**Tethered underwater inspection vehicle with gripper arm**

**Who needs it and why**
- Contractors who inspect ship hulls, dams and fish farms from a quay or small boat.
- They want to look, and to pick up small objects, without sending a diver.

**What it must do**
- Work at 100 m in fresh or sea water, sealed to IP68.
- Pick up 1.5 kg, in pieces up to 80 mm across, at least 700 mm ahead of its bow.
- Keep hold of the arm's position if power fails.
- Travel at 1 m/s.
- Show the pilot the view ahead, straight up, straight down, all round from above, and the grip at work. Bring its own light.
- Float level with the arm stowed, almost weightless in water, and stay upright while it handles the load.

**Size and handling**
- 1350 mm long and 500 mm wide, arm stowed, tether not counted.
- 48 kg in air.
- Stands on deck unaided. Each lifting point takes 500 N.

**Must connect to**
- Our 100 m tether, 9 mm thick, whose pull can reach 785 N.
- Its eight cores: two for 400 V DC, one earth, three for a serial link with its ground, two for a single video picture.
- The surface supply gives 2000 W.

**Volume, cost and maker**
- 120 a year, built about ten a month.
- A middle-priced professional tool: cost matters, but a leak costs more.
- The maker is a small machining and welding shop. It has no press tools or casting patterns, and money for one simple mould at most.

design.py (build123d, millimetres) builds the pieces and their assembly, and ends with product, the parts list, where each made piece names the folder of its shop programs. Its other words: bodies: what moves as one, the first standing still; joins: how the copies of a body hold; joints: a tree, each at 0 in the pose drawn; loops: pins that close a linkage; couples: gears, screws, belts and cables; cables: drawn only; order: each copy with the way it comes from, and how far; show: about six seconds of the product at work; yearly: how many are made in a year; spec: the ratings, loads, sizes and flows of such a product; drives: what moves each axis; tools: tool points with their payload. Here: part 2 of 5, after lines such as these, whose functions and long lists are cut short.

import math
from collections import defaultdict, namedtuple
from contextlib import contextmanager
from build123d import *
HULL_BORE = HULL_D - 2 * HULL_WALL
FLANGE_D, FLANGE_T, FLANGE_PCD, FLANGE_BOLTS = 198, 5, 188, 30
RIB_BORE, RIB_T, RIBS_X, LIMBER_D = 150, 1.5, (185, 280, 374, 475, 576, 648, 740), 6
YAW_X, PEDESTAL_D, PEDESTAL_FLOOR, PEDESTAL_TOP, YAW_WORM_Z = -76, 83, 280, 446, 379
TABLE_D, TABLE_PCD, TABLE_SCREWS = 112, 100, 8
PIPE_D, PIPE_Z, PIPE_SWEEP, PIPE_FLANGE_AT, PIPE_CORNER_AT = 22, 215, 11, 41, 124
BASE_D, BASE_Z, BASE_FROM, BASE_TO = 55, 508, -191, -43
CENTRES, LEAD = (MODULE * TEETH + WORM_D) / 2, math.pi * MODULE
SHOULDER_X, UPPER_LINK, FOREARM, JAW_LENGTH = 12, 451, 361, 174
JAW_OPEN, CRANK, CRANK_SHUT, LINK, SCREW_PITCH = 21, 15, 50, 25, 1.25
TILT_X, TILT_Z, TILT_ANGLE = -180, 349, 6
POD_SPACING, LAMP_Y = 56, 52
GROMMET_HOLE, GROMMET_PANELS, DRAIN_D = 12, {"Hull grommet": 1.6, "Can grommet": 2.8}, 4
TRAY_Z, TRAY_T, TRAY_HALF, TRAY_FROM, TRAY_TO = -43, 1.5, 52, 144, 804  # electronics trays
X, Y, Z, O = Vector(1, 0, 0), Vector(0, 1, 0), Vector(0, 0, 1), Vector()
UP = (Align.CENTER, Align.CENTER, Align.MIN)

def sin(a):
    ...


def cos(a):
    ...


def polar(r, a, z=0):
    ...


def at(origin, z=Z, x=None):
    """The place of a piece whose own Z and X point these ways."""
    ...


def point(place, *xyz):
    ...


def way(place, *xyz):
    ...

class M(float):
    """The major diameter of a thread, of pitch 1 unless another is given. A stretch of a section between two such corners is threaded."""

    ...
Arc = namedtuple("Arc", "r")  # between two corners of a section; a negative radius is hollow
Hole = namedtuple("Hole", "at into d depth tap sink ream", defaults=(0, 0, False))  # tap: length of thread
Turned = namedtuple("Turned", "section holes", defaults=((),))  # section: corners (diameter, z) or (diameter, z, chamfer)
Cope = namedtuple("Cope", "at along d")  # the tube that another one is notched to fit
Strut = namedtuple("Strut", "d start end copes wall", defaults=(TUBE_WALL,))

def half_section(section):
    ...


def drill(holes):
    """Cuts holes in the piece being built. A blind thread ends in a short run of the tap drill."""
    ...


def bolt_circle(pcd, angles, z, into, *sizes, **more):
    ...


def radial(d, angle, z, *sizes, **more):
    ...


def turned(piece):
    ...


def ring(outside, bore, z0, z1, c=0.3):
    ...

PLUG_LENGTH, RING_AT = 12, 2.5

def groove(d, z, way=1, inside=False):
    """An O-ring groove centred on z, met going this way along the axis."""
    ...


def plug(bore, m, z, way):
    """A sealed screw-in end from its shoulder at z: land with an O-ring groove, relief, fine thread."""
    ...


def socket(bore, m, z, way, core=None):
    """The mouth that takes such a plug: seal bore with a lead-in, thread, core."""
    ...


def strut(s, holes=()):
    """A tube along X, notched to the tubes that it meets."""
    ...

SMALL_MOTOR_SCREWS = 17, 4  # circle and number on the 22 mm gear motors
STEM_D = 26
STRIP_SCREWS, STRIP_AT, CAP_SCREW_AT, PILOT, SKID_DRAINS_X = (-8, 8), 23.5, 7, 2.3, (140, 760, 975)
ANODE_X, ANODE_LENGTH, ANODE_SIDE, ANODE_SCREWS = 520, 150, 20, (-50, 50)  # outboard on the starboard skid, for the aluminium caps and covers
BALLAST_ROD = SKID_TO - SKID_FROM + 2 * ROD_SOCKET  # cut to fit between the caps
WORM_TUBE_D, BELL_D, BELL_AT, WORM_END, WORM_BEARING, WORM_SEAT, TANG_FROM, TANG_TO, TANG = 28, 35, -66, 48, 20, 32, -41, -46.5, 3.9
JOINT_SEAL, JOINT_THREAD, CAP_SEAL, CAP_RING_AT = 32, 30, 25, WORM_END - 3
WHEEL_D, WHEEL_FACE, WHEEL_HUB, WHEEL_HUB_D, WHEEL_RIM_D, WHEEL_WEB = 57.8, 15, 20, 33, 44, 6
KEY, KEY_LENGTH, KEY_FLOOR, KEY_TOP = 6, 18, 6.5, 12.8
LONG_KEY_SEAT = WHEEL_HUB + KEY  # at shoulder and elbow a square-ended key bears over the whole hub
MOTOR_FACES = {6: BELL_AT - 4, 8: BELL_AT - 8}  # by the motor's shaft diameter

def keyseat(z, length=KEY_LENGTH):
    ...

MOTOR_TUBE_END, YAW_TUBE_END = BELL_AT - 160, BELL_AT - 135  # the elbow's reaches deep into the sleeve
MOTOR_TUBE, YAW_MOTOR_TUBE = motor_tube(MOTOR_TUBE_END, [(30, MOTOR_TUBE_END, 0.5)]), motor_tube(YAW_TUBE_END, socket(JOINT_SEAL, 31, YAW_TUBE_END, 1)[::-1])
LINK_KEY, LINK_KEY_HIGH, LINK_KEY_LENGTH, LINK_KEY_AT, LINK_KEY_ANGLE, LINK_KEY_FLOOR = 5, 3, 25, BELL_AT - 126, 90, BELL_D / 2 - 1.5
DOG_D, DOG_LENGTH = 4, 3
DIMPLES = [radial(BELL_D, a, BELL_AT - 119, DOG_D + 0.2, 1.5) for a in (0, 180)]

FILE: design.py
MOTOR_CAP = Turned([*plug(JOINT_SEAL, 31, 0, -1)[::-1], (BELL_D, 0, 0.3), (BELL_D, 4), Arc(8), (19, 12), (M(12, 1.5), 12, 0.3), (M(12, 1.5), 2), (24, 2), (24, -PLUG_LENGTH, 0.3)])


def link_keyseat():
    with BuildSketch(Plane(polar(LINK_KEY_FLOOR, LINK_KEY_ANGLE, LINK_KEY_AT), x_dir=Z, z_dir=polar(1, LINK_KEY_ANGLE))) as seat:
        SlotOverall(LINK_KEY_LENGTH, LINK_KEY)
    return seat.sketch


def make_motor_tube():
    with BuildPart() as tube:
        add(turned(MOTOR_TUBE))
        extrude(link_keyseat(), LINK_KEY_HIGH, mode=Mode.SUBTRACT)
        drill(DIMPLES)
    return tube.part


def make_yaw_motor_tube():
    return turned(YAW_MOTOR_TUBE)


def make_motor_cap():
    return turned(MOTOR_CAP)


# ---------------------------------------------------------------- pedestal and turret
PEDESTAL_BORE, PEDESTAL_WALL, RIM = 78, 1.5, 12  # the bore is the flanges'
WORM_BORE = Cope(Vector(0, -CENTRES, 0), X, WORM_TUBE_D + 0.2)
PEDESTAL_FLANGE = Turned([(PEDESTAL_D, -RIM), (PEDESTAL_D, -FLANGE_T), (TABLE_D, -FLANGE_T, 0.5), (TABLE_D, 0, 0.5), (PEDESTAL_BORE, 0, 0.7), (PEDESTAL_BORE, -RIM)], bolt_circle(TABLE_PCD, TABLE_SCREWS, 0, -Z, 4.5, FLANGE_T))
FLOOR_BOSS, FLOOR_RECESS = 11, (70, 38, 1, 6)  # the boss holds the spindle's lower bearing, in which the spindle slides 2 either way
PEDESTAL_FLOOR_PLATE = Turned([(TABLE_D, -4, 0.5), (TABLE_D, 0, 0.5), (PEDESTAL_BORE - 0.1, 0), *groove(PEDESTAL_BORE - 0.1, 3), (PEDESTAL_BORE - 0.1, 6, 0.5), (38, 6), (38, FLOOR_BOSS, 0.5),
                               (31.99, FLOOR_BOSS, 0.5), (31.99, 2), (27, 2), (27, 1), (22, 1), (22, -4)], bolt_circle(TABLE_PCD, TABLE_SCREWS, 0, -Z, 4.5, 4))
STEM_TOP = PEDESTAL_FLOOR - 4 - PIPE_Z
STEM_FOOT, STEM_PORT = -34, 39  # the stem is dry: the arm's loom enters by a gland at its back, and its plug is reached through the foot
STEM = Turned([(STEM_D, STEM_FOOT, 0.3), (STEM_D, STEM_TOP), (22, STEM_TOP), (22, STEM_TOP - 55), (18.5, STEM_TOP - 57), (18.5, STEM_FOOT + 12), (M(20, 1.5), STEM_FOOT + 12), (M(20, 1.5), STEM_FOOT, 0.3)],
              [radial(STEM_D, 0, STEM_PORT, 18, 8)])
PIPE_BOLTS = 36, 6


def pipe_flange(*sizes, **more):
    return Turned([(46, 0, 0.3), (46, 5, 0.5), (PIPE_D + 0.1, 5, 0.3), (PIPE_D + 0.1, 2), (19, 2), (19, 0, 0.3)], bolt_circle(*PIPE_BOLTS, 5, -Z, *sizes, **more))


TEE_FLANGE, PIPE_FLANGE = pipe_flange(4, 5, tap=5), pipe_flange(4.5, 5)
GASKET_T = 1  # a hard packer, stiff enough to slide in edgewise, that seals nothing; the pipes are welded to the domes while they are bolted to the tee
GASKET = Turned(ring(46, 19, 0, GASKET_T), bolt_circle(*PIPE_BOLTS, GASKET_T, -Z, 4.5, GASKET_T))
LOWER_BEARING_Z, UPPER_BEARING_Z, SPINDLE_BORE = PEDESTAL_FLOOR + 2, PEDESTAL_TOP - 15, 11
# The upper bearing alone locates the spindle, between a shoulder and a retaining ring: it takes the arm's weight and the sea's thrust, 600 N, at a static safety of 2.7.
RETAINER_D, RETAINER_T, SPINDLE_FLOAT, SPINDLE_FOOT = 33.7, 1.2, 2, 14.98
TURNTABLE = Turned([(44, -19, 0.5), (44, -7), (PEDESTAL_BORE - 0.1, -7, 0.5), *groove(PEDESTAL_BORE - 0.1, -3.5), (PEDESTAL_BORE - 0.1, 0), (TABLE_D, 0, 0.5), (TABLE_D, 10, 1), (50, 10), (50, 13, 1), (40, 13, 0.5), (40, -4), (28, -4), (28, -8), (31.99, -8),
                    (31.99, -15), (RETAINER_D, -15), (RETAINER_D, -15.1 - RETAINER_T), (32.2, -15.1 - RETAINER_T), (32.2, -19, 0.5)],
                   bolt_circle(TABLE_PCD, TABLE_SCREWS, 10, -Z, 4, 10, tap=10))
SPINDLE_NUT_Z = YAW_WORM_Z - WHEEL_HUB / 2
SPINDLE_THREAD = M(19.9)  # M20 x 1, which the wheel and the upper bearing slide over
SPINDLE = Turned([(d, z - YAW_WORM_Z, *c) for d, z, *c in [
    (SPINDLE_FOOT, LOWER_BEARING_Z, 1), (SPINDLE_FOOT, PEDESTAL_FLOOR + FLOOR_BOSS + SPINDLE_FLOAT), (18, PEDESTAL_FLOOR + FLOOR_BOSS + SPINDLE_FLOAT),
    (18, SPINDLE_NUT_Z - 8), (SPINDLE_THREAD, SPINDLE_NUT_Z - 8, 0.7), (SPINDLE_THREAD, SPINDLE_NUT_Z - 1), (18.4, SPINDLE_NUT_Z - 1), (18.4, SPINDLE_NUT_Z + 1),
    (19.98, SPINDLE_NUT_Z + 1), (19.98, UPPER_BEARING_Z - 1), (20, UPPER_BEARING_Z), (20, UPPER_BEARING_Z + 7), (23, UPPER_BEARING_Z + 7), (23, UPPER_BEARING_Z + 9), (25, UPPER_BEARING_Z + 9, 0.7), (25, PEDESTAL_TOP + 11),
    (31, PEDESTAL_TOP + 11, 0.5), (31, BASE_Z - 22), (SPINDLE_BORE, BASE_Z - 22), (SPINDLE_BORE, LOWER_BEARING_Z, 0.3)]])
SPINDLE_SADDLE = Cope(Z * (BASE_Z - YAW_WORM_Z), X, BASE_D)
SPINDLE_SPACER = Turned(ring(23.5, 20.1, WHEEL_HUB / 2, UPPER_BEARING_Z - YAW_WORM_Z))


def make_pedestal_tube():
    with BuildPart() as tube:
        with BuildSketch(Plane.XY.offset(PEDESTAL_FLOOR + RIM - YAW_WORM_Z)):
            Circle(PEDESTAL_D / 2)
            Circle(PEDESTAL_D / 2 - PEDESTAL_WALL, mode=Mode.SUBTRACT)
        extrude(amount=PEDESTAL_TOP - PEDESTAL_FLOOR - 2 * RIM)
        with Locations(at(WORM_BORE.at, WORM_BORE.along)):
            Cylinder(WORM_BORE.d / 2, 100, mode=Mode.SUBTRACT)
    return tube.part


def make_pedestal_flange():
    return turned(PEDESTAL_FLANGE)


def make_pedestal_floor():
    with BuildPart() as floor:
        add(turned(PEDESTAL_FLOOR_PLATE))
        revolve(half_section(ring(*FLOOR_RECESS, 0)), Axis.Z, mode=Mode.SUBTRACT)
    return floor.part


def make_stem():
    return turned(STEM)


def make_tee_flange():
    return turned(TEE_FLANGE)


def make_pipe_flange():
    return turned(PIPE_FLANGE)


def make_gasket():
    with BuildPart() as gasket:
        with BuildSketch():
            Circle(GASKET.section[0][0] / 2)
            Circle(GASKET.section[-1][0] / 2, mode=Mode.SUBTRACT)
        extrude(amount=GASKET_T)
        drill(GASKET.holes)
    return gasket.part


def make_turntable():
    return turned(TURNTABLE)


def make_spindle():
    with BuildPart() as spindle:
        add(turned(SPINDLE))
        with Locations(at(SPINDLE_SADDLE.at, SPINDLE_SADDLE.along)):
            Cylinder(SPINDLE_SADDLE.d / 2, 60, mode=Mode.SUBTRACT)
        extrude(keyseat(1), KEY, mode=Mode.SUBTRACT)
    return spindle.part


def make_spindle_spacer():
    return turned(SPINDLE_SPACER)


# The base tube and what closes it lie along the shoulder's worm, like the worm set.
BASE_BACK, BASE_FRONT, BASE_BORE = BASE_FROM - SHOULDER_X, BASE_TO - SHOULDER_X, 50
BASE_PLUGS, BASE_GLANDS = [(0, -136), (90, -142), (270, -142)], [(90, -98), (270, -98)]  # angle from the top, x
BASE_TUBE = Turned([(BASE_D, BASE_BACK), (BASE_D, BASE_FRONT), (BASE_BORE, BASE_FRONT), *socket(52, 51, BASE_BACK, 1)[::-1]],
                   [*(radial(BASE_D, a, x - SHOULDER_X, 18, 6) for a, x in BASE_PLUGS + BASE_GLANDS), radial(BASE_D, 180, YAW_X - SHOULDER_X, 14, 5)])
MOTOR_PLATE_SCREWS = 42.5, (0, 120, 240)
BASE_NOSE = Turned(ring(BASE_BORE - 0.2, BELL_D + 0.1, MOTOR_FACES[8] + 4, BASE_FRONT), bolt_circle(*MOTOR_PLATE_SCREWS, MOTOR_FACES[8] + 4, Z, 3, 9, tap=7))
MOTOR_PLATE = Turned(ring(BASE_BORE - 0.4, 22.1, MOTOR_FACES[8], MOTOR_FACES[8] + 4), [*bolt_circle(28, 4, MOTOR_FACES[8], Z, 3.2, 4), *bolt_circle(*MOTOR_PLATE_SCREWS, MOTOR_FACES[8], Z, 3.4, 4)])
PLATE_NOTCHES, PLATE_NOTCH_D = [polar(27, a) for a in (90, 180, 270)], 12  # the plate slides in over the cores from the spindle and both glands
BASE_CAP = Turned([*plug(52, 51, 0, -1)[::-1], (BASE_D, 0, 0.3), (BASE_D, 4, 1), (0, 4), (0, -3), (44, -3), (44, -PLUG_LENGTH, 0.5)], bolt_circle(36, 2, 4, -Z, 4, 3))


def make_base_tube():
    return turned(BASE_TUBE)


def make_base_nose():
    return turned(BASE_NOSE)


def make_motor_plate():
    with BuildPart() as plate:
        add(turned(MOTOR_PLATE))
        drill([Hole(p + Z * MOTOR_FACES[8], Z, PLATE_NOTCH_D, 4) for p in PLATE_NOTCHES])
    return plate.part


def make_base_cap():
    return turned(BASE_CAP)


# ---------------------------------------------------------------- shoulder and elbow gears; z is the joint's axis, the worm lies at -y
DRUM_D, DRUM_BORE, DRUM_HALF, COVER_TOP, HUB_AT, FORK_AT, FORK_T, SQUARE = 90, 70, 17, 21.3, 22.5, 28, 2.5, 14
COVER_SCREWS = 81, [90 + a for a in (-118, -71, -24, 24, 71, 118)]  # none stands over the worm tube
HUB_SCREWS = 38, 6
GEAR_DRUM = Turned([(DRUM_D, -DRUM_HALF, 0.3), (DRUM_D, DRUM_HALF, 0.3), (DRUM_BORE + 4, DRUM_HALF), (DRUM_BORE + 4, DRUM_HALF - 1.2), (DRUM_BORE, DRUM_HALF - 1.2),
                    (DRUM_BORE, 9.5), (DRUM_D - 3, 9.5), (DRUM_D - 3, -9.5), (DRUM_BORE, -9.5), (DRUM_BORE, 1.2 - DRUM_HALF), (DRUM_BORE + 4, 1.2 - DRUM_HALF), (DRUM_BORE + 4, -DRUM_HALF)],
                   [h for s in (-1, 1) for h in bolt_circle(*COVER_SCREWS, s * DRUM_HALF, -Z * s, 3, 6, tap=4.3)])
BUSH_AT, SHAFT_RING_AT = WHEEL_HUB / 2 + 0.2, 19.2
GEAR_COVER = Turned([(33, BUSH_AT + 1.5, 0.5), (33, 14.8), (DRUM_BORE - 0.05, 14.8, 0.4), (DRUM_BORE - 0.05, DRUM_HALF), (DRUM_D, DRUM_HALF, 0.3), (DRUM_D, DRUM_HALF + 3, 0.5), (44, DRUM_HALF + 3), (44, COVER_TOP, 0.3),
                     (20.2, COVER_TOP, 0.3), *groove(20.2, SHAFT_RING_AT, -1, inside=True), (20.2, BUSH_AT + 7), (23, BUSH_AT + 7), (23, BUSH_AT + 1.5, 0.3)], bolt_circle(*COVER_SCREWS, DRUM_HALF + 3, -Z, 3.4, 3))
SHAFT_SQUARE = SQUARE - 0.08  # it slides into the hubs' broached squares
SHAFT_END, SQUARE_D, LEAD_IN = FORK_AT + FORK_T + 0.7, 18.4, 1.7  # the covers' O-rings clear the squares, and ride up a cone onto the journals
WHEEL_SHAFT = Turned([(SQUARE_D, -SHAFT_END, 0.5), (SQUARE_D, -HUB_AT), (19.96, LEAD_IN - HUB_AT), (19.96, HUB_AT - LEAD_IN), (SQUARE_D, HUB_AT), (SQUARE_D, SHAFT_END, 0.5),
                      (M(6), SHAFT_END), (M(6), SHAFT_END - 12), (5, SHAFT_END - 12), (5, SHAFT_END - 15), (0, SHAFT_END - 15),
                      (0, 15 - SHAFT_END), (5, 15 - SHAFT_END), (5, 12 - SHAFT_END), (M(6), 12 - SHAFT_END), (M(6), -SHAFT_END)])
FORK_HUB = Turned([(50, HUB_AT, 0.5), (50, FORK_AT, 0.5), (23.9, FORK_AT), (23.9, FORK_AT + FORK_T + 1, 0.4), (SQUARE, FORK_AT + FORK_T + 1), (SQUARE, HUB_AT)], bolt_circle(*HUB_SCREWS, FORK_AT, -Z, 4, FORK_AT - HUB_AT, tap=FORK_AT - HUB_AT))


def make_gear_drum():
    with BuildPart() as drum:
        add(turned(GEAR_DRUM))
        with Locations(at(WORM_BORE.at, WORM_BORE.along)):
            Cylinder(WORM_BORE.d / 2, 100, mode=Mode.SUBTRACT)
    return drum.part


def make_gear_cover():
    return turned(GEAR_COVER)


def make_wheel_shaft():
    with BuildPart() as shaft:
        add(turned(WHEEL_SHAFT))
        with BuildSketch(Plane.XY.offset(HUB_AT), Plane.XY.offset(-HUB_AT - 10)):
            Circle(12)
            Rectangle(SHAFT_SQUARE, SHAFT_SQUARE, mode=Mode.SUBTRACT)
        extrude(amount=10, mode=Mode.SUBTRACT)
        extrude(keyseat(0, LONG_KEY_SEAT), KEY, mode=Mode.SUBTRACT)
    return shaft.part


def make_fork_hub():
    with BuildPart() as hub:
        add(turned(FORK_HUB))
        Box(SQUARE, SQUARE, 100, mode=Mode.SUBTRACT)
    return hub.part


# Cranked plates lie along X with their inner face on z = 0, and step inward between two bends.
Cranked = namedtuple("Cranked", "r outline bends step holes")
BLOCK_FROM, BLOCK_TO, BLOCK_HALF, BLOCK_WIDTH, BLOCK_SCREWS, BLOCK_BORE = 104, 151, 14, 30, (119, 142), 18
FORK_EYE, FORK_EYE_D = 80, 15  # the cables pass through here
FORK_PLATE = Cranked(31, [(100, BLOCK_WIDTH / 2), (BLOCK_TO, BLOCK_WIDTH / 2)], (60, 100), FORK_AT - BLOCK_HALF,
                     [(0, 0, 24.2), *((h.at.X, h.at.Y, 4.5) for h in FORK_HUB.holes), *((x, 0, 5.2) for x in BLOCK_SCREWS), (FORK_EYE, 0, FORK_EYE_D), (-22, 0, 3)])
DOWEL_HOLE, BLOCK_DOWELS = 3.97, [(110, 9), (146, -9)]  # two dowels in each plate carry the link's moment; they lie flush under the paint
FORK_DOWEL_HOLE = Hole(Vector(*BLOCK_DOWELS[0], -FORK_PLATE.step), Z, 4.03, FORK_T, ream=True)
DOWEL_SLOT_WIDTH, DOWEL_SLOT_RUN = 4.06, 0.6  # the second dowel stands in a slot that points at the first, so that their distance may vary
DOWEL_SLOT_ANGLE = math.degrees(math.atan2(BLOCK_DOWELS[1][1] - BLOCK_DOWELS[0][1], BLOCK_DOWELS[1][0] - BLOCK_DOWELS[0][0]))


def cranked_plan(c):
    x, y = c.outline[0]
    touch = math.degrees(math.atan2(y, x) + math.acos(c.r / math.hypot(x, y)))
    with BuildSketch() as plan:
        with BuildLine():
            Polyline(polar(c.r, touch), *c.outline, *[(x, -y) for x, y in c.outline[::-1]], polar(c.r, -touch))
            ThreePointArc(polar(c.r, -touch), (-c.r, 0), polar(c.r, touch))
        make_face()
        fillet(plan.vertices().group_by(Axis.X)[-1], 2)
    return plan.sketch


def cranked(c):
    a, b = c.bends
    middle = [(-50, FORK_T / 2), (a, FORK_T / 2), (b, FORK_T / 2 - c.step), (200, FORK_T / 2 - c.step)]
    slope = Vector(b - a, 0, -c.step).normalized()
    with BuildPart() as plate:
        with BuildSketch(Plane.XZ):
            with BuildLine():
                FilletPolyline(*middle, radius=1.5 * FORK_T)
            trace(line_width=FORK_T)
        extrude(amount=50, both=True)
        extrude(cranked_plan(c), 50, both=True, mode=Mode.INTERSECT)
        for x, y, d in c.holes:
            with Locations(at((x, y, FORK_T / 2 - c.step * min(max((x - a) / (b - a), 0), 1)), slope.cross(Y) if a < x < b else Z)):
                Cylinder(d / 2, 2 * FORK_T, mode=Mode.SUBTRACT)
    return plate.part


def make_fork_plate():
    with BuildPart() as plate:
        add(cranked(FORK_PLATE))
        drill([FORK_DOWEL_HOLE])
        with BuildSketch(Plane.XY.offset(-FORK_PLATE.step)):
            with Locations(BLOCK_DOWELS[1]):
                SlotCenterToCenter(DOWEL_SLOT_RUN, DOWEL_SLOT_WIDTH, rotation=DOWEL_SLOT_ANGLE)
        extrude(amount=FORK_T, mode=Mode.SUBTRACT)
    return plate.part


# ---------------------------------------------------------------- links; z runs along the link from its joint, x is its upper side
POT_D, POT_DEPTH, CABLE_D = 10, 10, 6.5
BLOCK_HOLES = [Hole(Z * BLOCK_FROM, Z, BLOCK_BORE, BLOCK_TO - BLOCK_FROM),  # the blocks and their tubes flood; the cables are potted where they enter a dry room
               *(Hole(Vector(0, s * BLOCK_HALF, z), -Y * s, 5, 6, tap=6) for s in (-1, 1) for z in BLOCK_SCREWS)]
BLOCK_DOWEL_HOLES = [Hole(Vector(s * x, s * BLOCK_HALF, z), -Y * s, DOWEL_HOLE, 6.5, ream=True) for s in (-1, 1) for z, x in BLOCK_DOWELS]
BLOCK_POCKET, BLOCK_POCKET_DEPTH = (24, BLOCK_BORE + 0.4, 4), 35  # width, thickness and corner: it lightens the block
LINK_D, LINK_BORE = 28, 25.6
SLEEVE_D, SLEEVE_FROM, SLEEVE_WEB, SLEEVE_TO, SLEEVE_RING, SLEEVE_SCREW, SLEEVE_CLOCK, SLEEVE_LEADS = 42.5, 170, 205, 274, 231, 190, 325, (-6, 6)
SLEEVE_BORE = BELL_D + 0.05
KEYWAY_ANGLE, KEYWAY_WIDTH, KEYWAY_TOP, KEYWAY_END = (SLEEVE_CLOCK + LINK_KEY_ANGLE) % 360, LINK_KEY + 0.02, LINK_KEY_FLOOR + LINK_KEY_HIGH + 0.2, 244  # it runs out in a groove, short of the O-ring
SLEEVE_PINS = [radial(SLEEVE_D, a, SLEEVE_SCREW, 6, 8, tap=8) for a in (240, 60)]  # set screws that hold the upper tube while its bond cures
SLEEVE_BOLTS = [radial(SLEEVE_D, SLEEVE_CLOCK + a, UPPER_LINK + h.at.Z, 10, 5, tap=5) for a, h in zip((0, 180), DIMPLES)]  # M10 x 1, for the bolts' steel bushes
SLEEVE_POTS = [h for x in SLEEVE_LEADS for h in (Hole(Vector(x, 0, SLEEVE_WEB), Z, POT_D, POT_DEPTH), Hole(Vector(x, 0, SLEEVE_WEB + POT_DEPTH), Z, 7.2, 3))]
UPPER_TUBE = Turned(ring(LINK_D, LINK_BORE, BLOCK_TO, SLEEVE_WEB, 0.4))
SLEEVE = Turned([(37, SLEEVE_FROM, 0.5), (SLEEVE_D, SLEEVE_FROM + 18), (SLEEVE_D, SLEEVE_TO, 0.5), (SLEEVE_BORE, SLEEVE_TO, 0.5),
                 (SLEEVE_BORE, KEYWAY_END), (39, KEYWAY_END), (39, KEYWAY_END - 3), (SLEEVE_BORE, KEYWAY_END - 3), *groove(SLEEVE_BORE, SLEEVE_RING, -1, inside=True), (SLEEVE_BORE, UPPER_LINK + MOTOR_TUBE_END),
                 (31, UPPER_LINK + MOTOR_TUBE_END), (31, SLEEVE_WEB + POT_DEPTH + 3), (0, SLEEVE_WEB + POT_DEPTH + 3), (0, SLEEVE_WEB), (LINK_D + 0.1, SLEEVE_WEB), (LINK_D + 0.1, SLEEVE_FROM, 0.5)],
                [*SLEEVE_PINS, *SLEEVE_BOLTS, *SLEEVE_POTS])
COLLAR_FROM, COLLAR_TO, COLLAR_FLOOR, COLLAR_SPIGOT, COLLAR_SCREWS, COLLAR_RING, COLLAR_SET = 223, 246, 230, 172, (185, 194, 203), 234, 241  # the spigot's potting pocket ends short of the first screws
GRIP_D, GRIP_END, NOSE_FACE = 44, 319, 322
# The nose pushes straight into the can, its O-ring past the wider mouth. Four thread-locked screws stand flush in the rim as pegs: they clock the jaws to the camera, and take 270 N each at the yaw's peak
GRIP_RIM_D, GRIP_RIM, GRIP_MOUTH, GRIP_SEAL, GRIP_RING, GRIP_PEG_Z, GRIP_PEGS = 46, 308, 42.3, 41.5, 306, 315, (45, 135, 225, 315)
FLUSH_HOLE = radial(LINK_D, 90, BLOCK_TO + 9, PILOT, 3)  # to rinse the tube; a screw shuts it
FOREARM_TUBE = Turned(ring(LINK_D, LINK_BORE, BLOCK_TO, COLLAR_FROM, 0.4), [*(radial(LINK_D, a, z, 3.4, 3) for a in (90, 270) for z in COLLAR_SCREWS), FLUSH_HOLE])
WRIST_COLLAR = Turned([(LINK_BORE - 0.2, COLLAR_SPIGOT, 0.7), (LINK_BORE - 0.2, COLLAR_FROM), (58, COLLAR_FROM, 1), (58, COLLAR_TO, 0.5), (GRIP_D + 0.1, COLLAR_TO, 0.5), *groove(GRIP_D + 0.1, COLLAR_RING, -1, inside=True), (GRIP_D + 0.1, COLLAR_FLOOR),
                       (23.4, COLLAR_FLOOR), (23.4, 214), (18, 214), (18, 209), (7.2, 209), (7.2, COLLAR_SPIGOT + POT_DEPTH), (POT_D, COLLAR_SPIGOT + POT_DEPTH), (POT_D, COLLAR_SPIGOT)],
                      [*(radial(LINK_BORE - 0.2, a, z, 3, 7.2, tap=5.7) for a in (90, 270) for z in COLLAR_SCREWS), *(radial(58, a, COLLAR_SET, 4, 8, tap=8) for a in (90, 210, 330))])
GRIP_GLAND, GRIP_GROOVE = 266, GRIP_D - 1.2  # the collar's set screws seat in the groove
GRIPPER_CAN = Turned([(GRIP_D, COLLAR_FLOOR, 0.7), (GRIP_D, COLLAR_SET - 2.25), (GRIP_GROOVE, COLLAR_SET - 2.25), (GRIP_GROOVE, COLLAR_SET + 2.25), (GRIP_D, COLLAR_SET + 2.25),
                      (GRIP_D, COLLAR_TO + 0.5), (46, COLLAR_TO + 0.5), (46, COLLAR_TO + 6), (GRIP_D, COLLAR_TO + 7), (GRIP_D, GRIP_RIM), (GRIP_RIM_D, GRIP_RIM, 0.3), (GRIP_RIM_D, GRIP_END),
                      (GRIP_MOUTH, GRIP_END, 0.4), (GRIP_MOUTH, GRIP_RING + 5), (GRIP_SEAL, GRIP_RING + 3.5), (GRIP_SEAL, GRIP_RING - 5), (40, GRIP_RING - 5), (40, COLLAR_FLOOR, 0.3)],
                     [radial(GRIP_D, 270, GRIP_GLAND, 18, 6), *(radial(GRIP_RIM_D, a, GRIP_PEG_Z, 4.1, 3) for a in GRIP_PEGS)])


def make_fork_block():
    with BuildPart() as block:
        with Locations((0, 0, BLOCK_FROM)):
            Box(BLOCK_WIDTH, 2 * BLOCK_HALF, BLOCK_TO - BLOCK_FROM, align=UP)
        with BuildSketch(Plane.XY.offset(BLOCK_FROM)):
            RectangleRounded(*BLOCK_POCKET)
        extrude(amount=BLOCK_POCKET_DEPTH, mode=Mode.SUBTRACT)
        drill([*BLOCK_HOLES, *BLOCK_DOWEL_HOLES])
    return block.part


def make_upper_tube():
    return turned(UPPER_TUBE)


def make_sleeve():
    with BuildPart() as sleeve:
        add(turned(SLEEVE))
        with Locations(Pos(0, 0, KEYWAY_END - 1) * Rot(0, 0, KEYWAY_ANGLE)):
            Box(KEYWAY_TOP, KEYWAY_WIDTH, SLEEVE_TO, align=(Align.MIN, Align.CENTER, Align.MIN), mode=Mode.SUBTRACT)
    return sleeve.part


def make_forearm_tube():
    return turned(FOREARM_TUBE)


def make_wrist_collar():
    return turned(WRIST_COLLAR)


def make_gripper_can():
    return turned(GRIPPER_CAN)


# ---------------------------------------------------------------- gripper
CUP_LENGTH, CUP_THREAD, CUP_SCREW = 20, 26, 8.5  # the motor cup and its shaft start at the motor's face
GRIP_MOTOR, ROD_D, ROD_RING, CHEEK, CHEEK_OUT, CHEEK_D, CHEEK_END = 271, 12, 316, 9, 12.5, 30, FOREARM + 12


def cup_seat(z):
    """The bore that takes a motor cup whose motor face is at z, with the 6901 bearing ahead of it."""
    return [(M(CUP_THREAD), z + 12, 0.3), (M(CUP_THREAD), z + CUP_LENGTH - 2), (CUP_THREAD + 0.5, z + CUP_LENGTH - 2), (CUP_THREAD + 0.5, z + CUP_LENGTH), (24, z + CUP_LENGTH), (24, z + CUP_LENGTH + 6), (20, z + CUP_LENGTH + 6)]


MOTOR_CUP = Turned([(24.5, 0, 0.3), (24.5, 12), (M(CUP_THREAD), 12), (M(CUP_THREAD), CUP_LENGTH, 0.6), (22, CUP_LENGTH), (22, 3), (12.1, 3), (12.1, 0)], [*bolt_circle(*SMALL_MOTOR_SCREWS, 0, Z, 2.7, 3), radial(24.5, 0, CUP_SCREW, 5, 3)])
GRIPPER_NOSE = Turned([(32, GRIP_MOTOR + 12, 0.5), (32, GRIP_RING - 4), (GRIP_SEAL - 0.1, GRIP_RING - 4, 0.7), *groove(GRIP_SEAL - 0.1, GRIP_RING), (GRIP_SEAL - 0.1, GRIP_RING + 4.5), (GRIP_MOUTH - 0.1, GRIP_RING + 6),
                       (GRIP_MOUTH - 0.1, GRIP_END), (GRIP_RIM_D, GRIP_END), (GRIP_RIM_D, NOSE_FACE, 1), (CHEEK_D, NOSE_FACE), (CHEEK_D, CHEEK_END - 9), Arc(9), (12, CHEEK_END), (0, CHEEK_END), (0, NOSE_FACE + 2), (12.1, NOSE_FACE + 2),
                       *groove(12.1, ROD_RING, -1, inside=True), (12.1, GRIP_MOTOR + 33), (20, GRIP_MOTOR + 33), *cup_seat(GRIP_MOTOR)[::-1]],
                      [Hole(Vector(CHEEK_D / 2, 0, FOREARM), -X, 6, CHEEK_D, ream=True), *(radial(GRIP_MOUTH - 0.1, a, GRIP_PEG_Z, 4, 10, tap=7.5) for a in GRIP_PEGS)])
GUIDE_WIDTH, GUIDE_FROM, GUIDE_TO = 4.1, 328, 337  # the push rod's pin runs in a slot in each cheek, so that the rod can't turn
SMALL_SET_SCREW = radial(11, 0, CUP_SCREW, 3, 4.2, tap=4.2)
DRIVE_NUT = Turned([(11, 4, 0.3), (11, 16), (15, 16), (15, CUP_LENGTH), (12, CUP_LENGTH), (12, 26), (11.5, 26), (11.5, 27.1), (11.9, 27.1), (11.9, 32, 0.5), (M(8, SCREW_PITCH), 32, 0.3), (M(8, SCREW_PITCH), 16.5), (6.8, 16.5), (6.8, 13.5), (4.03, 13.5), (4.03, 4, 0.3)],
                   [SMALL_SET_SCREW])
PUSH_ROD = Turned([(0, -40.5), (M(8, SCREW_PITCH), -40.5, 0.8), (M(8, SCREW_PITCH), -26.5), (6.3, -26.5), (6.3, -24), (ROD_D, -24, 0.7), (ROD_D, 4.5, 1), (0, 4.5)], [radial(ROD_D, 0, 0, DOWEL_HOLE, ROD_D, ream=True)])
JAW_HUB_D, JAW_HUB_T, JAW_HIGH, JAW_RIB, JAW_WEB = 40, 6, 11.5, 2.5, 4.5
JAW_FACE = [(22, 3), (95, 13), (JAW_LENGTH - 12, 0)]  # the gripping face: root, belly, start of the flat tip
JAW_SIDE = [(22, 6), (105, JAW_HIGH), (JAW_LENGTH, 8)]  # half the height at root, belly and tip
JAW_FLUTES, JAW_FLUTE_D, JAW_GROOVES, GROOVE_CUTTER = range(40, JAW_LENGTH - 2, 6), 6, (-3.5, 3.5), 16
JAW_HOLES = [Hole(Z * JAW_HUB_T, -Z, 7.98, JAW_HUB_T, ream=True), Hole(polar(CRANK, 180 + CRANK_SHUT, JAW_HUB_T), -Z, DOWEL_HOLE, JAW_HUB_T, ream=True)]
LINK_T, LINK_WIDTH = 2.5, 9
LINK_HOLES = [Hole(Vector(x, 0, LINK_T), -Z, 4.03, LINK_T, ream=True) for x in (0, LINK)]
JAW_WASHER = Turned(ring(13, 6.1, JAW_HUB_T + 0.05, CHEEK - 0.05))


def rod_pin(angle):
    """How far the push rod's pin lies behind the pivot when each jaw stands this far open."""
    crank = CRANK_SHUT + angle
    return CRANK * cos(crank) + math.sqrt(LINK ** 2 - (CRANK * sin(crank)) ** 2)


def make_motor_cup():
    return turned(MOTOR_CUP)


def make_gripper_nose():
    with BuildPart() as nose:
        add(turned(GRIPPER_NOSE))
        with Locations((0, 0, NOSE_FACE)):
            Box(2 * CHEEK, 50, 60, align=UP, mode=Mode.SUBTRACT)
        with Locations((CHEEK_OUT + 3, 0, NOSE_FACE), (-CHEEK_OUT - 3, 0, NOSE_FACE)):
            Box(6, 50, 60, align=UP, mode=Mode.SUBTRACT)
        with BuildSketch(Plane.YZ):
            SlotCenterPoint((0, (GUIDE_FROM + GUIDE_TO) / 2), (0, GUIDE_TO), GUIDE_WIDTH)
        extrude(amount=CHEEK_D, both=True, mode=Mode.SUBTRACT)
    return nose.part


def make_drive_nut():
    return turned(DRIVE_NUT)


def make_push_rod():
    return turned(PUSH_ROD)


def jaw_face(shift=0):
    with BuildLine() as face:
        ThreePointArc(*[(x, y + shift) for x, y in JAW_FACE])
        Line((JAW_FACE[2][0], shift), (JAW_LENGTH, shift))
    return face.wire()


def jaw_blade(thick, start=0):
    with BuildSketch() as blade:
        with BuildLine():
            add([jaw_face(start), jaw_face(thick)])
            Line((JAW_FACE[0][0], JAW_FACE[0][1] + start), (JAW_FACE[0][0], JAW_FACE[0][1] + thick))
            Line((JAW_LENGTH, start), (JAW_LENGTH, thick))
        make_face()
    return blade.sketch


def jaw_flutes():
    return [(x, jaw_face().intersect(Axis((x, 0, 0), Y))[0].Y - 2) for x in JAW_FLUTES]


def jaw_plan():
    with BuildSketch() as plan:
        Circle(JAW_HUB_D / 2)
        Polygon((10, JAW_FACE[0][1]), JAW_FACE[0], (JAW_FACE[0][0], JAW_FACE[0][1] + 2 * JAW_WEB), (10, 17), align=None)
        add(jaw_blade(2 * JAW_WEB))
        fillet([v for v in plan.vertices() if abs(math.hypot(v.X, v.Y) - JAW_HUB_D / 2) < 0.01 and 0 < v.Y < 4], 2)
        fillet(plan.vertices().sort_by_distance((JAW_FACE[0][0], JAW_FACE[0][1] + 2 * JAW_WEB))[0], 3)
        with Locations(*jaw_flutes()):
            Circle(JAW_FLUTE_D / 2, mode=Mode.SUBTRACT)
    return plan.sketch


def blade_strip(start, end):
    """A strip along the blade between two depths behind its face, from the first flute on."""
    with BuildSketch() as strip:
        add(jaw_blade(end, start))
        with Locations((JAW_FLUTES[0], 0)):
            Rectangle(JAW_LENGTH, 100, align=(Align.MIN, Align.CENTER), mode=Mode.INTERSECT)
    return strip.sketch


def rebate_plan():
    with BuildSketch() as plan:
        add(blade_strip(JAW_WEB, 20))
        fillet(plan.vertices().group_by(Axis.X)[0].sort_by(Axis.Y)[0], 3.5)
    return plan.sketch


def groove_start():
    """Where the disc cutter stands as it begins a groove."""
    floor = jaw_face(1)
    spot = floor.intersect(Axis((JAW_FLUTES[0], 0, 0), Y))[0].center()
    return spot + floor.tangent_at(floor.param_at_point(spot)).cross(Z) * GROOVE_CUTTER / 2


def groove_plan():
    with BuildSketch() as plan:
        add(blade_strip(-1, 1))
        with Locations(groove_start()):
            Circle(GROOVE_CUTTER / 2 - 0.02)
    return plan.sketch

def make_jaw():
    root = JAW_FACE[0][0]
    with BuildPart() as jaw:
        extrude(jaw_plan(), JAW_HIGH + 1, both=True)
        with BuildSketch(Plane.XZ):  # seen from the side the blade is a leaf, and the hub half as thick as its root
            with BuildLine():
                ThreePointArc(*JAW_SIDE)
                ThreePointArc(*[(x, -z) for x, z in JAW_SIDE])
                Line(JAW_SIDE[2], (JAW_LENGTH, -JAW_SIDE[2][1]))
                Polyline(JAW_SIDE[0], (-root, JAW_HUB_T), (-root, 0.05), (root, 0.05), (root, -JAW_HUB_T))
            make_face()
        extrude(amount=50, both=True, mode=Mode.INTERSECT)
        for s in (-1, 1):  # leaves the rib along the back
            extrude(Pos(0, 0, s * JAW_RIB) * rebate_plan(), 12, dir=Z * s, mode=Mode.SUBTRACT)
        for z in JAW_GROOVES:  # with the flutes these leave rows of teeth
            extrude(Pos(0, 0, z - 1) * groove_plan(), 2, dir=Z, mode=Mode.SUBTRACT)
        drill(JAW_HOLES)
    return jaw.part


def make_jaw_link():
    with BuildPart() as link:
        with BuildSketch():
            with Locations((LINK / 2, 0)):
                SlotCenterToCenter(LINK, LINK_WIDTH)
        extrude(amount=LINK_T)
        drill(LINK_HOLES)
    return link.part


def make_jaw_washer():
    return turned(JAW_WASHER)


# ---------------------------------------------------------------- camera and lamp pods
POD_CAP_D, POD_CAP_LENGTH, POD_D, BRIDGE_AT, WINDOW_D, WINDOW_T, WEB_DEPTH, MODULE_SCREWS = 35, 22, 34, 6.5, 28, 6, 28, (14, 2)
ARM_POD, BOW_LAMP, BOW_CAMERA, CAMERA_D, CAMERA_STUB, LAMP_BACK, POD_NECK = 82, 60, 46, 40, 52, 33, 22  # length to the window


def cap_mouth(z):
    return [*socket(JOINT_SEAL, JOINT_THREAD, z, -1), (JOINT_THREAD - 1, z - POD_CAP_LENGTH + 2.5)]


BRIDGE_HOLE = radial(POD_CAP_D, 0, BRIDGE_AT, 4.5, 4.5)
POD_CAP = Turned([(0, 0), (POD_CAP_D, 0, 1.5), (POD_CAP_D, POD_CAP_LENGTH), *cap_mouth(POD_CAP_LENGTH), (0, 2.5)], [BRIDGE_HOLE])
ENTRY_CAP = Turned([(21, -POD_NECK, 0.5), (21, 0), (POD_CAP_D, 0, 1), (POD_CAP_D, POD_CAP_LENGTH), *cap_mouth(POD_CAP_LENGTH), (14.5, 2.5), (14.5, 12 - POD_NECK), (M(16, 1.5), 12 - POD_NECK), (M(16, 1.5), -POD_NECK, 0.3)], [BRIDGE_HOLE])


def pod_body(d, back, front):
    """From its shoulder at back to the window's face: plug, barrel, bezel thread, window seat, and the web that carries the module."""
    web = front - WEB_DEPTH
    return Turned([*plug(JOINT_SEAL, JOINT_THREAD, back, -1)[::-1], (d, back, 0.3), (d, front - 12), (d - 1.5, front - 12), (d - 1.5, front - 10), (M(d), front - 10), (M(d), front, 0.6), (WINDOW_D + 0.1, front, 0.3),
                   *groove(WINDOW_D + 0.1, front - 3, -1, inside=True), (WINDOW_D + 0.1, front - WINDOW_T), (25, front - WINDOW_T), (25, web), (6, web), (6, web - 3), (26, web - 3), (26, back - PLUG_LENGTH, 0.3)],
                  bolt_circle(*MODULE_SCREWS, web, -Z, 2.7, 3))


def bezel_of(d):
    outside = d + 4 if d == POD_D else d + 6
    return Turned([(outside, -16, 0.5), (outside, 2, 0.7), (24, 2, 0.7), (24, 0), (d + 0.5, 0), (d + 0.5, -2), (M(d), -2), (M(d), -10), (d + 0.3, -10), (d + 0.3, -16, 0.3)])


POD_BODY, LAMP_BODY, CAMERA_BODY = pod_body(POD_D, POD_CAP_LENGTH, ARM_POD), pod_body(POD_D, POD_CAP_LENGTH, BOW_LAMP), pod_body(CAMERA_D, 0, BOW_CAMERA)
POD_BEZEL, CAMERA_BEZEL = bezel_of(POD_D), bezel_of(CAMERA_D)
POD_WINDOW = Turned([(0, -WINDOW_T), (WINDOW_D, -WINDOW_T, 0.7), (WINDOW_D, 0, 0.3), (0, 0)])
POD_BRIDGE = Strut(12, O, X * POD_SPACING, [Cope(O, Z, POD_CAP_D), Cope(X * POD_SPACING, Z, POD_CAP_D)])
LAMP_BRIDGE = Strut(12, O, X * LAMP_Y, [Cope(O, Z, CAMERA_D), Cope(X * LAMP_Y, Z, POD_CAP_D)])


def make_pod_cap():
    return turned(POD_CAP)


def make_entry_cap():
    return turned(ENTRY_CAP)


def make_pod_body():
    return turned(POD_BODY)


def make_lamp_body():
    return turned(LAMP_BODY)


def make_camera_body():
    return turned(CAMERA_BODY)


def make_pod_bezel():
    return turned(POD_BEZEL)


def make_camera_bezel():
    return turned(CAMERA_BEZEL)


def make_window():
    return turned(POD_WINDOW)


def make_pod_bridge():
    return strut(POD_BRIDGE)


def make_lamp_bridge():
    return strut(LAMP_BRIDGE)


# The entry caps of the two pod pairs, in their links' coordinates: z looks along the pod, x points to its twin.
FOREARM_PODS = at((77, -20, 268), (-sin(12), 0, cos(12)), (-sin(33) * cos(12), cos(33), -sin(33) * sin(12)))
UPPER_PODS = at((2, 50, 321), (sin(118), 0, cos(118)), (sin(28), 0, cos(28)))
CLAMP_D, CLAMP_LENGTH, CLAMP_LUG, CLAMP_SCREW_Y, CLAMP_SCREWS = 40, 24, 5.5, -26, (-6, 6)
CLAMP_AT = point(UPPER_PODS, 0, 0, BRIDGE_AT + 2).Z
CLAMP_HOLES = [h for z in CLAMP_SCREWS for h in (Hole(Vector(CLAMP_LUG, CLAMP_SCREW_Y, z), -X, 4.5, CLAMP_LUG), Hole(Vector(-CLAMP_LUG, CLAMP_SCREW_Y, z), X, 4, CLAMP_LUG, tap=CLAMP_LUG))]


def pod_post(pods, foot, d):
    head = point(pods, 0, 0, BRIDGE_AT + 2)
    return Strut(12, foot(head), head, [Cope(Z * head.Z, Z, d), Cope(head, way(pods, 0, 0, 1), POD_CAP_D)])


FOREARM_POST, CLAMP_POST = pod_post(FOREARM_PODS, lambda p: Z * p.Z, GRIP_D), pod_post(UPPER_PODS, lambda p: Vector(p.X, 0, p.Z), CLAMP_D)


def make_forearm_post():
    return strut(FOREARM_POST)


def make_clamp_post():
    return strut(CLAMP_POST)


def clamp_plan():
    with BuildSketch() as plan:
        Circle(CLAMP_D / 2)
        with Locations((0, CLAMP_SCREW_Y + 5)):
            RectangleRounded(2 * CLAMP_LUG, 20, 1.5)
        fillet([v for v in plan.vertices() if abs(math.hypot(v.X, v.Y) - CLAMP_D / 2) < 0.01 and v.Y < -1], 4.2)
        Circle(BELL_D / 2, mode=Mode.SUBTRACT)
    return plan.sketch


def make_pod_clamp():
    with BuildPart() as clamp:
        extrude(clamp_plan(), CLAMP_LENGTH / 2, both=True)
        with Locations((0, CLAMP_SCREW_Y, 0)):
            Box(2, 20, 2 * CLAMP_LENGTH, mode=Mode.SUBTRACT)
        drill(CLAMP_HOLES)
    return clamp.part


# ---------------------------------------------------------------- bow head
BARREL_D, BARREL_HALF, BRACKET_AT, TILT_MOTOR, EAR_Y, EAR_X, EAR_T, EAR_SCREWS = 46, 52, 56, 22, 41.5, -105, 5, (-13, 13)
TILT_BARREL = Turned([(BARREL_D, -BARREL_HALF), (BARREL_D, BARREL_HALF), *socket(43, 42, BARREL_HALF, -1), *socket(43, 42, -BARREL_HALF, 1)[::-1]], [radial(BARREL_D, 0, 0, 16, 6)])
CAMERA_NECK = Turned([(CAMERA_D, 10), (CAMERA_D, CAMERA_STUB), *socket(JOINT_SEAL, JOINT_THREAD, CAMERA_STUB, -1), (JOINT_THREAD - 1, 30), (36, 26), (36, 10)],
                     [radial(CAMERA_D, a, LAMP_BACK + BRIDGE_AT - 3.5, 4.5, 7) for a in (0, 180)])
NECK_SADDLE = Cope(O, X, BARREL_D)
CAP_FACE, TRUNNION_FROM, TRUNNION_TO = BRACKET_AT - 0.7, 45, BRACKET_AT + FORK_T + 1
DRIVE_CAP = Turned([(32, TILT_MOTOR + 12, 0.5), (32, BARREL_HALF - PLUG_LENGTH), *plug(43, 42, BARREL_HALF, -1)[::-1], (BARREL_D, BARREL_HALF, 0.3), (BARREL_D, CAP_FACE, 0.7), (12.1, CAP_FACE, 0.3),
                    *groove(12.1, 52.5, -1, inside=True), (12.1, TILT_MOTOR + 27.5), (20, TILT_MOTOR + 27.5), *cup_seat(TILT_MOTOR)[::-1]])
TRUNNION_CAP = Turned([*plug(43, 42, BARREL_HALF, -1)[::-1], (BARREL_D, BARREL_HALF, 0.3), (BARREL_D, CAP_FACE, 0.7), (18.1, CAP_FACE, 0.5), *groove(18.1, 51, -1, inside=True),
                       (18.1, TRUNNION_FROM), (32, TRUNNION_FROM), (32, BARREL_HALF - PLUG_LENGTH, 0.3)])
TRUNNION = Turned([(18, TRUNNION_FROM, 0.7), (18, TRUNNION_TO, 0.3), (M(12, 1.5), TRUNNION_TO, 0.3), (M(12, 1.5), TRUNNION_FROM)])
TILT_SQUARE, TILT_END = 8, BRACKET_AT + FORK_T - 0.3 - TILT_MOTOR
TILT_SHAFT = Turned([(11, 4, 0.3), (11, 16), (15, 16), (15, CUP_LENGTH), (12, CUP_LENGTH), (12, 26), (11.5, 26), (11.5, 27.1), (12, 27.1), (12, BRACKET_AT - TILT_MOTOR - LEAD_IN),
                     (10.6, BRACKET_AT - TILT_MOTOR), (10.6, TILT_END, 0.3), (M(4, 0.7), TILT_END), (M(4, 0.7), TILT_END - 8), (3.3, TILT_END - 8), (3.3, TILT_END - 10.5), (0, TILT_END - 10.5),
                     (0, 13), (4.03, 13), (4.03, 4, 0.3)], [SMALL_SET_SCREW])
BRACKET_HALF = 22.5
BRACKET = Cranked(BRACKET_HALF, [(EAR_X - TILT_X + 9, BRACKET_HALF)], (36, 60), BRACKET_AT - EAR_Y, [(EAR_X - TILT_X, y, 5.5) for y in EAR_SCREWS])
PORT_BRACKET = BRACKET._replace(holes=[*BRACKET.holes, (0, 0, 18.2)])
EAR_FOOT = YAW_X - math.sqrt((PEDESTAL_D / 2) ** 2 - (EAR_Y - EAR_T) ** 2) - EAR_X
EAR_HOLES = [Hole(Vector(0, y, EAR_T), -Z, 5, EAR_T, tap=EAR_T) for y in EAR_SCREWS]


def make_tilt_barrel():
    return turned(TILT_BARREL)


def make_camera_neck():
    with BuildPart() as neck:
        add(turned(CAMERA_NECK))
        with Locations(at(NECK_SADDLE.at, NECK_SADDLE.along)):
            Cylinder(NECK_SADDLE.d / 2, 60, mode=Mode.SUBTRACT)
    return neck.part


def make_drive_cap():
    return turned(DRIVE_CAP)


def make_trunnion_cap():
    return turned(TRUNNION_CAP)


def make_trunnion():
    return turned(TRUNNION)


def make_tilt_shaft():
    with BuildPart() as shaft:
        add(turned(TILT_SHAFT))
        with BuildSketch(Plane.XY.offset(BRACKET_AT - TILT_MOTOR)):
            Circle(8)
            Rectangle(TILT_SQUARE, TILT_SQUARE, mode=Mode.SUBTRACT)
        extrude(amount=5, mode=Mode.SUBTRACT)
    return shaft.part


def make_port_bracket():
    return cranked(PORT_BRACKET)


def make_starboard_bracket():
    with BuildPart() as bracket:
        add(cranked(BRACKET))
        Box(TILT_SQUARE + 0.2, TILT_SQUARE + 0.2, 10, mode=Mode.SUBTRACT)
    return bracket.part


def make_ear():
    with BuildPart() as ear:
        with BuildSketch():
            with Locations((EAR_FOOT, 0)):
                Rectangle(EAR_FOOT + 9, 2 * BRACKET_HALF, align=(Align.MAX, Align.CENTER))
        extrude(amount=EAR_T)
        drill(EAR_HOLES)
    return ear.part


# ---------------------------------------------------------------- trays and boards. A tray's x is the vehicle's, z = 0 its upper face.
# A tray lies on all seven ribs, with its nose under the front rib's ears and its tail screwed to two lugs in the hull. The stern cap carries nothing.
TRAY_TAB, TRAY_TAB_HALF, TRAY_SCREWS, TRAY_SCREW_Z, TRAY_NOTCH, TRAY_RAMP = 22, 38, (-25, 25), -14, 9, (30, 5)
TRAY_LIP = round(math.sqrt((RIB_BORE / 2 - 0.3) ** 2 - TRAY_HALF ** 2) + TRAY_Z, 1)  # the lips are runners: ramped at the front, they slide on the hull's ribs
STANDOFF, BOARD_T, EARTH_STUD, PROBE_D, PROBE_REACH = 8, 1.6, (776, 30), 6, 41
Unit = namedtuple("Unit", "length width height screws fins fans", defaults=(0, ()))  # height of the fins; x of each fan on them
UNITS = {"Tether converter": Unit(200, 100, 42, [(x, y) for x in (-90, 0, 90) for y in (-40, 40)], 18, (-41, 41)), "Service converter": Unit(80, 60, 24, [(-33, -23), (33, 23)], 10), "Thruster driver": Unit(70, 44, 22, [(-30, -16), (30, 16)], 10),
         "Fuse block": Unit(50, 90, 28, [(0, -38), (0, 38)]), "Video switch": Unit(90, 70, 24, [(-38, -28), (38, 28)]), "Compass": Unit(36, 36, 14, [(-12, -12), (12, 12)]), "Leak probe": Unit(30, 16, 12, [(-10, 0), (10, 0)])}
BOARDS = {"Control board": (130, 96), "Motor board": (90, 70), "Small motor board": (90, 70)}
PLUG_INSET = 7
PLUGS = {"Control board": {"supply": (-1, 34), "loom": (-1, 14), "bus 1": (-1, -7), "bus 2": (-1, -18), "compass": (-1, -30),  # the end that a socket stands at, and its y
                           "depth": (1, 32), "tether": (1, 12), "thrusters": (1, -6), "leaks": (1, -19), "video": (1, -32)},
         "Motor board": {"supply": (-1, 15), "encoders": (-1, -13), "motors": (1, 10), "bus": (1, -18)}}
PLUGS["Small motor board"] = PLUGS["Motor board"]
LOADS = {-1: [("Service converter", 215, 0), *(("Thruster driver", x, y) for x in (310, 390) for y in (-26, 26)), ("Fuse block", 462, 0), ("Tether converter", 645, 0), ("Leak probe", 782, 0)],
         1: [("Motor board", 250, 0), ("Small motor board", 350, 0), ("Compass", 450, 0), ("Control board", 600, 0), ("Video switch", 718, 0), ("Leak probe", 782, 0)]}


def board_holes(name):
    length, width = BOARDS[name]
    return [(x * (length / 2 - 5), y * (width / 2 - 5)) for x in (-1, 1) for y in (-1, 1)]


def tray_holes(side):
    under_units = [(x + u, y + v, 3.4) for name, x, y in LOADS[side] if name in UNITS for u, v in UNITS[name].screws]
    under_boards = [(x + u, y + v, 4.2) for name, x, y in LOADS[side] if name in BOARDS for u, v in board_holes(name)]
    return [*under_units, *under_boards, (*LOADS[side][-1][1:], PROBE_D + 2), *[(*EARTH_STUD, 4)] * (side < 0)]


def tray(side):
    middle, length = (TRAY_FROM + TRAY_TO) / 2, TRAY_TO - TRAY_FROM
    with BuildPart() as sheet:
        with BuildSketch(Plane.YZ.offset(middle)):  # the lips go down
            for less, mode in ((0, Mode.ADD), (TRAY_T, Mode.SUBTRACT)):
                with Locations((0, -50)):
                    RectangleRounded(2 * (TRAY_HALF - less), 100 - 2 * less, 2 * TRAY_T - less, mode=mode)
            Rectangle(200, 2 * TRAY_LIP, mode=Mode.INTERSECT)
        extrude(amount=length / 2 - TRAY_NOTCH, both=True)
        with BuildSketch(Plane.XZ):  # the front stays flat; the tab at the stern goes down
            for less, mode in ((0, Mode.ADD), (TRAY_T, Mode.SUBTRACT)):
                with Locations((TRAY_TO - length, -50)):
                    RectangleRounded(2 * (length - less), 100 - 2 * less, 2 * TRAY_T - less, mode=mode)
            with Locations((TRAY_FROM + TRAY_NOTCH, 0)):
                Rectangle(length, 2 * TRAY_TAB, align=(Align.MIN, Align.CENTER), mode=Mode.INTERSECT)
        extrude(amount=TRAY_TAB_HALF, both=True)
        with BuildSketch(Plane.XZ):
            Polygon(*[(TRAY_FROM + TRAY_NOTCH + x, z - TRAY_LIP) for x, z in ((0, TRAY_RAMP[1]), (0, 0), (TRAY_RAMP[0], 0))], align=None)
        extrude(amount=TRAY_HALF, both=True, mode=Mode.SUBTRACT)
        drill([*(Hole(Vector(x, y, 0), -Z, d, TRAY_T) for x, y, d in tray_holes(side)), *(Hole(Vector(TRAY_TO, y, TRAY_SCREW_Z), -X, 4.5, TRAY_T) for y in TRAY_SCREWS)])
    return sheet.part


def make_power_tray():
    return tray(-1)


def make_control_tray():
    return tray(1)


TRAY_LUG_T, TRAY_LUG_DROP = 2.5, 5
TRAY_LUG_HOLES = [Hole(Vector(TRAY_SCREWS[1], TRAY_Z + TRAY_SCREW_Z, TRAY_LUG_T), -Z, 4, TRAY_LUG_T, tap=TRAY_LUG_T)]


def make_tray_lug():
    """The leak probe passes between a hull's two lugs, and the tray's lips over their shoulders."""
    with BuildPart() as lug:
        with BuildSketch():
            with Locations((PROBE_D, TRAY_Z - TRAY_LUG_DROP)):
                Rectangle(TRAY_TAB_HALF - PROBE_D, 50, align=(Align.MIN, Align.MAX))
            with Locations((PROBE_D, TRAY_Z - TRAY_LIP - 2)):
                Rectangle(TRAY_HALF, 50, align=(Align.MIN, Align.MAX))
            Circle(HULL_BORE / 2 - 0.03, mode=Mode.INTERSECT)
        extrude(amount=TRAY_LUG_T)
        drill(TRAY_LUG_HOLES)
    return lug.part


def board(name):
    with BuildPart() as bare:
        with BuildSketch():
            Rectangle(*BOARDS[name])
            with Locations(*board_holes(name)):
                Circle(1.6, mode=Mode.SUBTRACT)
        extrude(amount=BOARD_T)
    return bare.part


def make_control_board():
    return board("Control board")


def make_motor_board():
    return board("Motor board")


def make_small_motor_board():
    return board("Small motor board")


# ---------------------------------------------------------------- bought parts
HEADS = {"Cap": {2.5: (4.5, 2.5, 2), 3: (5.5, 3, 2.5), 4: (7, 4, 3)}, "Button": {3: (5.7, 1.65, 2), 4: (7.6, 2.2, 2.5), 5: (9.5, 2.75, 3), 6: (10.5, 3.3, 4)},
         "Tapping": {2.9: (5.5, 2.4, 2)}, "Set": {3: (3, 0, 1.5), 4: (4, 0, 2), 6: (6, 0, 3)}}  # diameter, height, key
STANDARDS = {"Cap": "ISO4762", "Button": "ISO7380", "Set": "ISO4026", "Tapping": "TAPPING"}
NUTS = {4: (7, 3.2), 5: (8, 6.2), 6: (10, 7)}
BEARINGS = {6900: (10, 22, 6), 7900: (10, 22, 6), 6901: (12, 24, 6), 6002: (15, 32, 9), 6804: (20, 32, 7)}
Motor = namedtuple("Motor", "d gear can encoder shaft flat cut reach boss boss_h pcd screw deep")
MOTORS = {"22": Motor(22, 25.5, 28.5, 0, 4, 3.5, 8, 12, 12, 2, 17, 2.5, 4), "22E": Motor(22, 25.5, 26, 6.5, 4, 3.5, 8, 12, 12, 2, 17, 2.5, 4),
          "28": Motor(28, 33, 52, 20, 6, 5.5, 12, 16, 16, 2, 22, 3, 5), "36": Motor(36, 39.5, 57, 20, 8, 7, 15, 20, 22, 2.5, 28, 3, 7)}
GLAND_LENGTH, PENETRATOR_LENGTH = 22, 50


def hexagon(flats, z, height, mode=Mode.ADD):
    with BuildSketch(Plane.XY.offset(z)) as six:
        RegularPolygon(flats / 2, 6, major_radius=False)
    extrude(six.sketch, height, mode=mode)


def make_screw(kind, d, length):
    head, high, key = HEADS[kind][d]
    top = {"Cap": [(d, 0), (head, 0), (head, high, 0.1 * d), (0, high)], "Button": [(d, 0), (head, 0), (head, 0.15 * high), Arc(0.6 * head), (0.42 * head, high), (0, high)],
           "Set": [(d, 0), (0, 0)], "Tapping": [(d, 0), (head, 0), (head, high, 1), (0, high)]}[kind]
    with BuildPart() as screw:
        revolve(half_section([(0, -length), (d, -length, 0.12 * d), *top]), Axis.Z)
        hexagon(key, top[-1][1], -0.55 * (high or key * 1.4), Mode.SUBTRACT)
    return screw.part


def make_nut(d):
    flats, high = NUTS[d]
    with BuildPart() as nut:
        hexagon(flats, 0, high if d == 4 else 0.75 * high)
        Cylinder(0.47 * flats, high, align=UP)
        Cylinder(d / 2, high, align=UP, mode=Mode.SUBTRACT)
    return nut.part


def make_washer(bore, d, thick):
    with BuildPart() as washer:
        Cylinder(d / 2, thick, align=UP)
        Cylinder(bore / 2, thick, align=UP, mode=Mode.SUBTRACT)
    return washer.part


def make_insert():
    with BuildPart() as insert:
        revolve(half_section(ring(4, 3, -4, 0, 0.15)), Axis.Z)
    return insert.part


def make_grommet(panel):
    """A split nylon bush, pushed in from inside: head, shank and barb."""
    shank, barb, bore = GROMMET_HOLE - 0.1, GROMMET_HOLE + 0.8, 9.5
    with BuildPart() as grommet:
        revolve(half_section([(shank - 0.4, -panel - 3), (barb, -panel), (shank, -panel), (shank, 0), (14.5, 0), (14.5, 1.2, 0.4), (bore, 1.2, 0.6), (bore, -panel - 3, 0.3)]), Axis.Z)
        with Locations((0, GROMMET_HOLE / 2)):
            Box(3, GROMMET_HOLE, 20, mode=Mode.SUBTRACT)
    return grommet.part


ANODE_HOLES = [h for x in ANODE_SCREWS for h in (Hole(Vector(x, 0, ANODE_SIDE), -Z, 8, ANODE_SIDE - 8), Hole(Vector(x, 0, 8), -Z, 3.4, 8))]


def make_anode():
    with BuildPart() as anode:
        Box(ANODE_LENGTH, ANODE_SIDE, ANODE_SIDE, align=UP)
        fillet(anode.edges().group_by(Axis.Z)[-1], 4)
        drill(ANODE_HOLES)
    return anode.part


MOTOR_PLUG_LENGTH = 8


def make_motor_plug():
    return turned(Turned([(0, -4), (8.9, -4, 0.3), (8.9, 0), (13, 0), (13, MOTOR_PLUG_LENGTH, 1), (0, MOTOR_PLUG_LENGTH)]))


LOOM_PLUG, WRIST_PLUG = (10, 26), (13, 46)  # diameter and length, mated


def make_inline_plug(d, length):
    """A plug in its socket, with the locking collar between them."""
    return turned(Turned([(0, 0), (d - 1.5, 0, 1), (d - 1.5, 0.3 * length), (d, 0.3 * length, 0.3), (d, 0.7 * length, 0.3), (d - 1.5, 0.7 * length), (d - 1.5, length, 1), (0, length)]))


def make_ballast_rod():
    return turned(Turned([(0, -BALLAST_ROD), (6, -BALLAST_ROD, 0.6), (6, 0), (0, 0)]))


BUSH_FLANGE = 3
THREAD_BUSH = Turned([(M(10), -3.3, 0.5), (M(10), 0), (12, 0), (12, BUSH_FLANGE, 0.5), (M(6), BUSH_FLANGE), (M(6), -3.3)])


def make_thread_bush():
    return turned(THREAD_BUSH)


def make_earth_stud():
    with BuildPart() as stud:
        revolve(half_section([(0, 0), (4, 0), (4, 12, 0.45), (0, 12)]), Axis.Z)
    return stud.part


STUD_FOOT = 2


def make_hull_stud():
    return turned(Turned([(0, 0), (8, 0), (8, STUD_FOOT), (4, STUD_FOOT), (4, STUD_FOOT + 10, 0.45), (0, STUD_FOOT + 10)]))


LUG_T, LUG_TUBE, LUG_END = 1.6, 4.2, 14


def make_earth_lug():
    with BuildPart() as lug:
        with BuildSketch():
            Circle(4)
            with Locations((4, 0)):
                Rectangle(8, 4)
            Circle(2.15, mode=Mode.SUBTRACT)
        extrude(amount=LUG_T)
        with BuildSketch(Plane.YZ.offset(LUG_END)):
            with Locations((0, LUG_TUBE / 2 + 0.1)):
                Circle(LUG_TUBE / 2)
        extrude(amount=-7)
    return lug.part


DOG_BOLT = Turned([(0, -8), (DOG_D, -8, 0.15), (DOG_D, DOG_LENGTH - 8), (M(6), DOG_LENGTH - 8, 0.5), (M(6), 0), (0, 0)])


def make_dog_bolt():
    with BuildPart() as bolt:
        add(turned(DOG_BOLT))
        hexagon(10, 0, 4)
    return bolt.part


def make_shoulder_screw():
    with BuildPart() as screw:
        revolve(half_section([(0, -34.5), (5, -34.5, 0.5), (5, -25), (5.98, -25), (5.98, 0), (10, 0), (10, 4.5, 0.5), (0, 4.5)]), Axis.Z)
        hexagon(3, 4.5, -2.5, Mode.SUBTRACT)
    return screw.part


def make_dowel(length, d=4):
    return turned(Turned([(0, 0), (d, 0, d / 10), (d, length, d / 10), (0, length)]))


def make_o_ring(bore, cord):
    with BuildPart() as o_ring:
        Torus((bore + cord) / 2, cord / 2)
    return o_ring.part
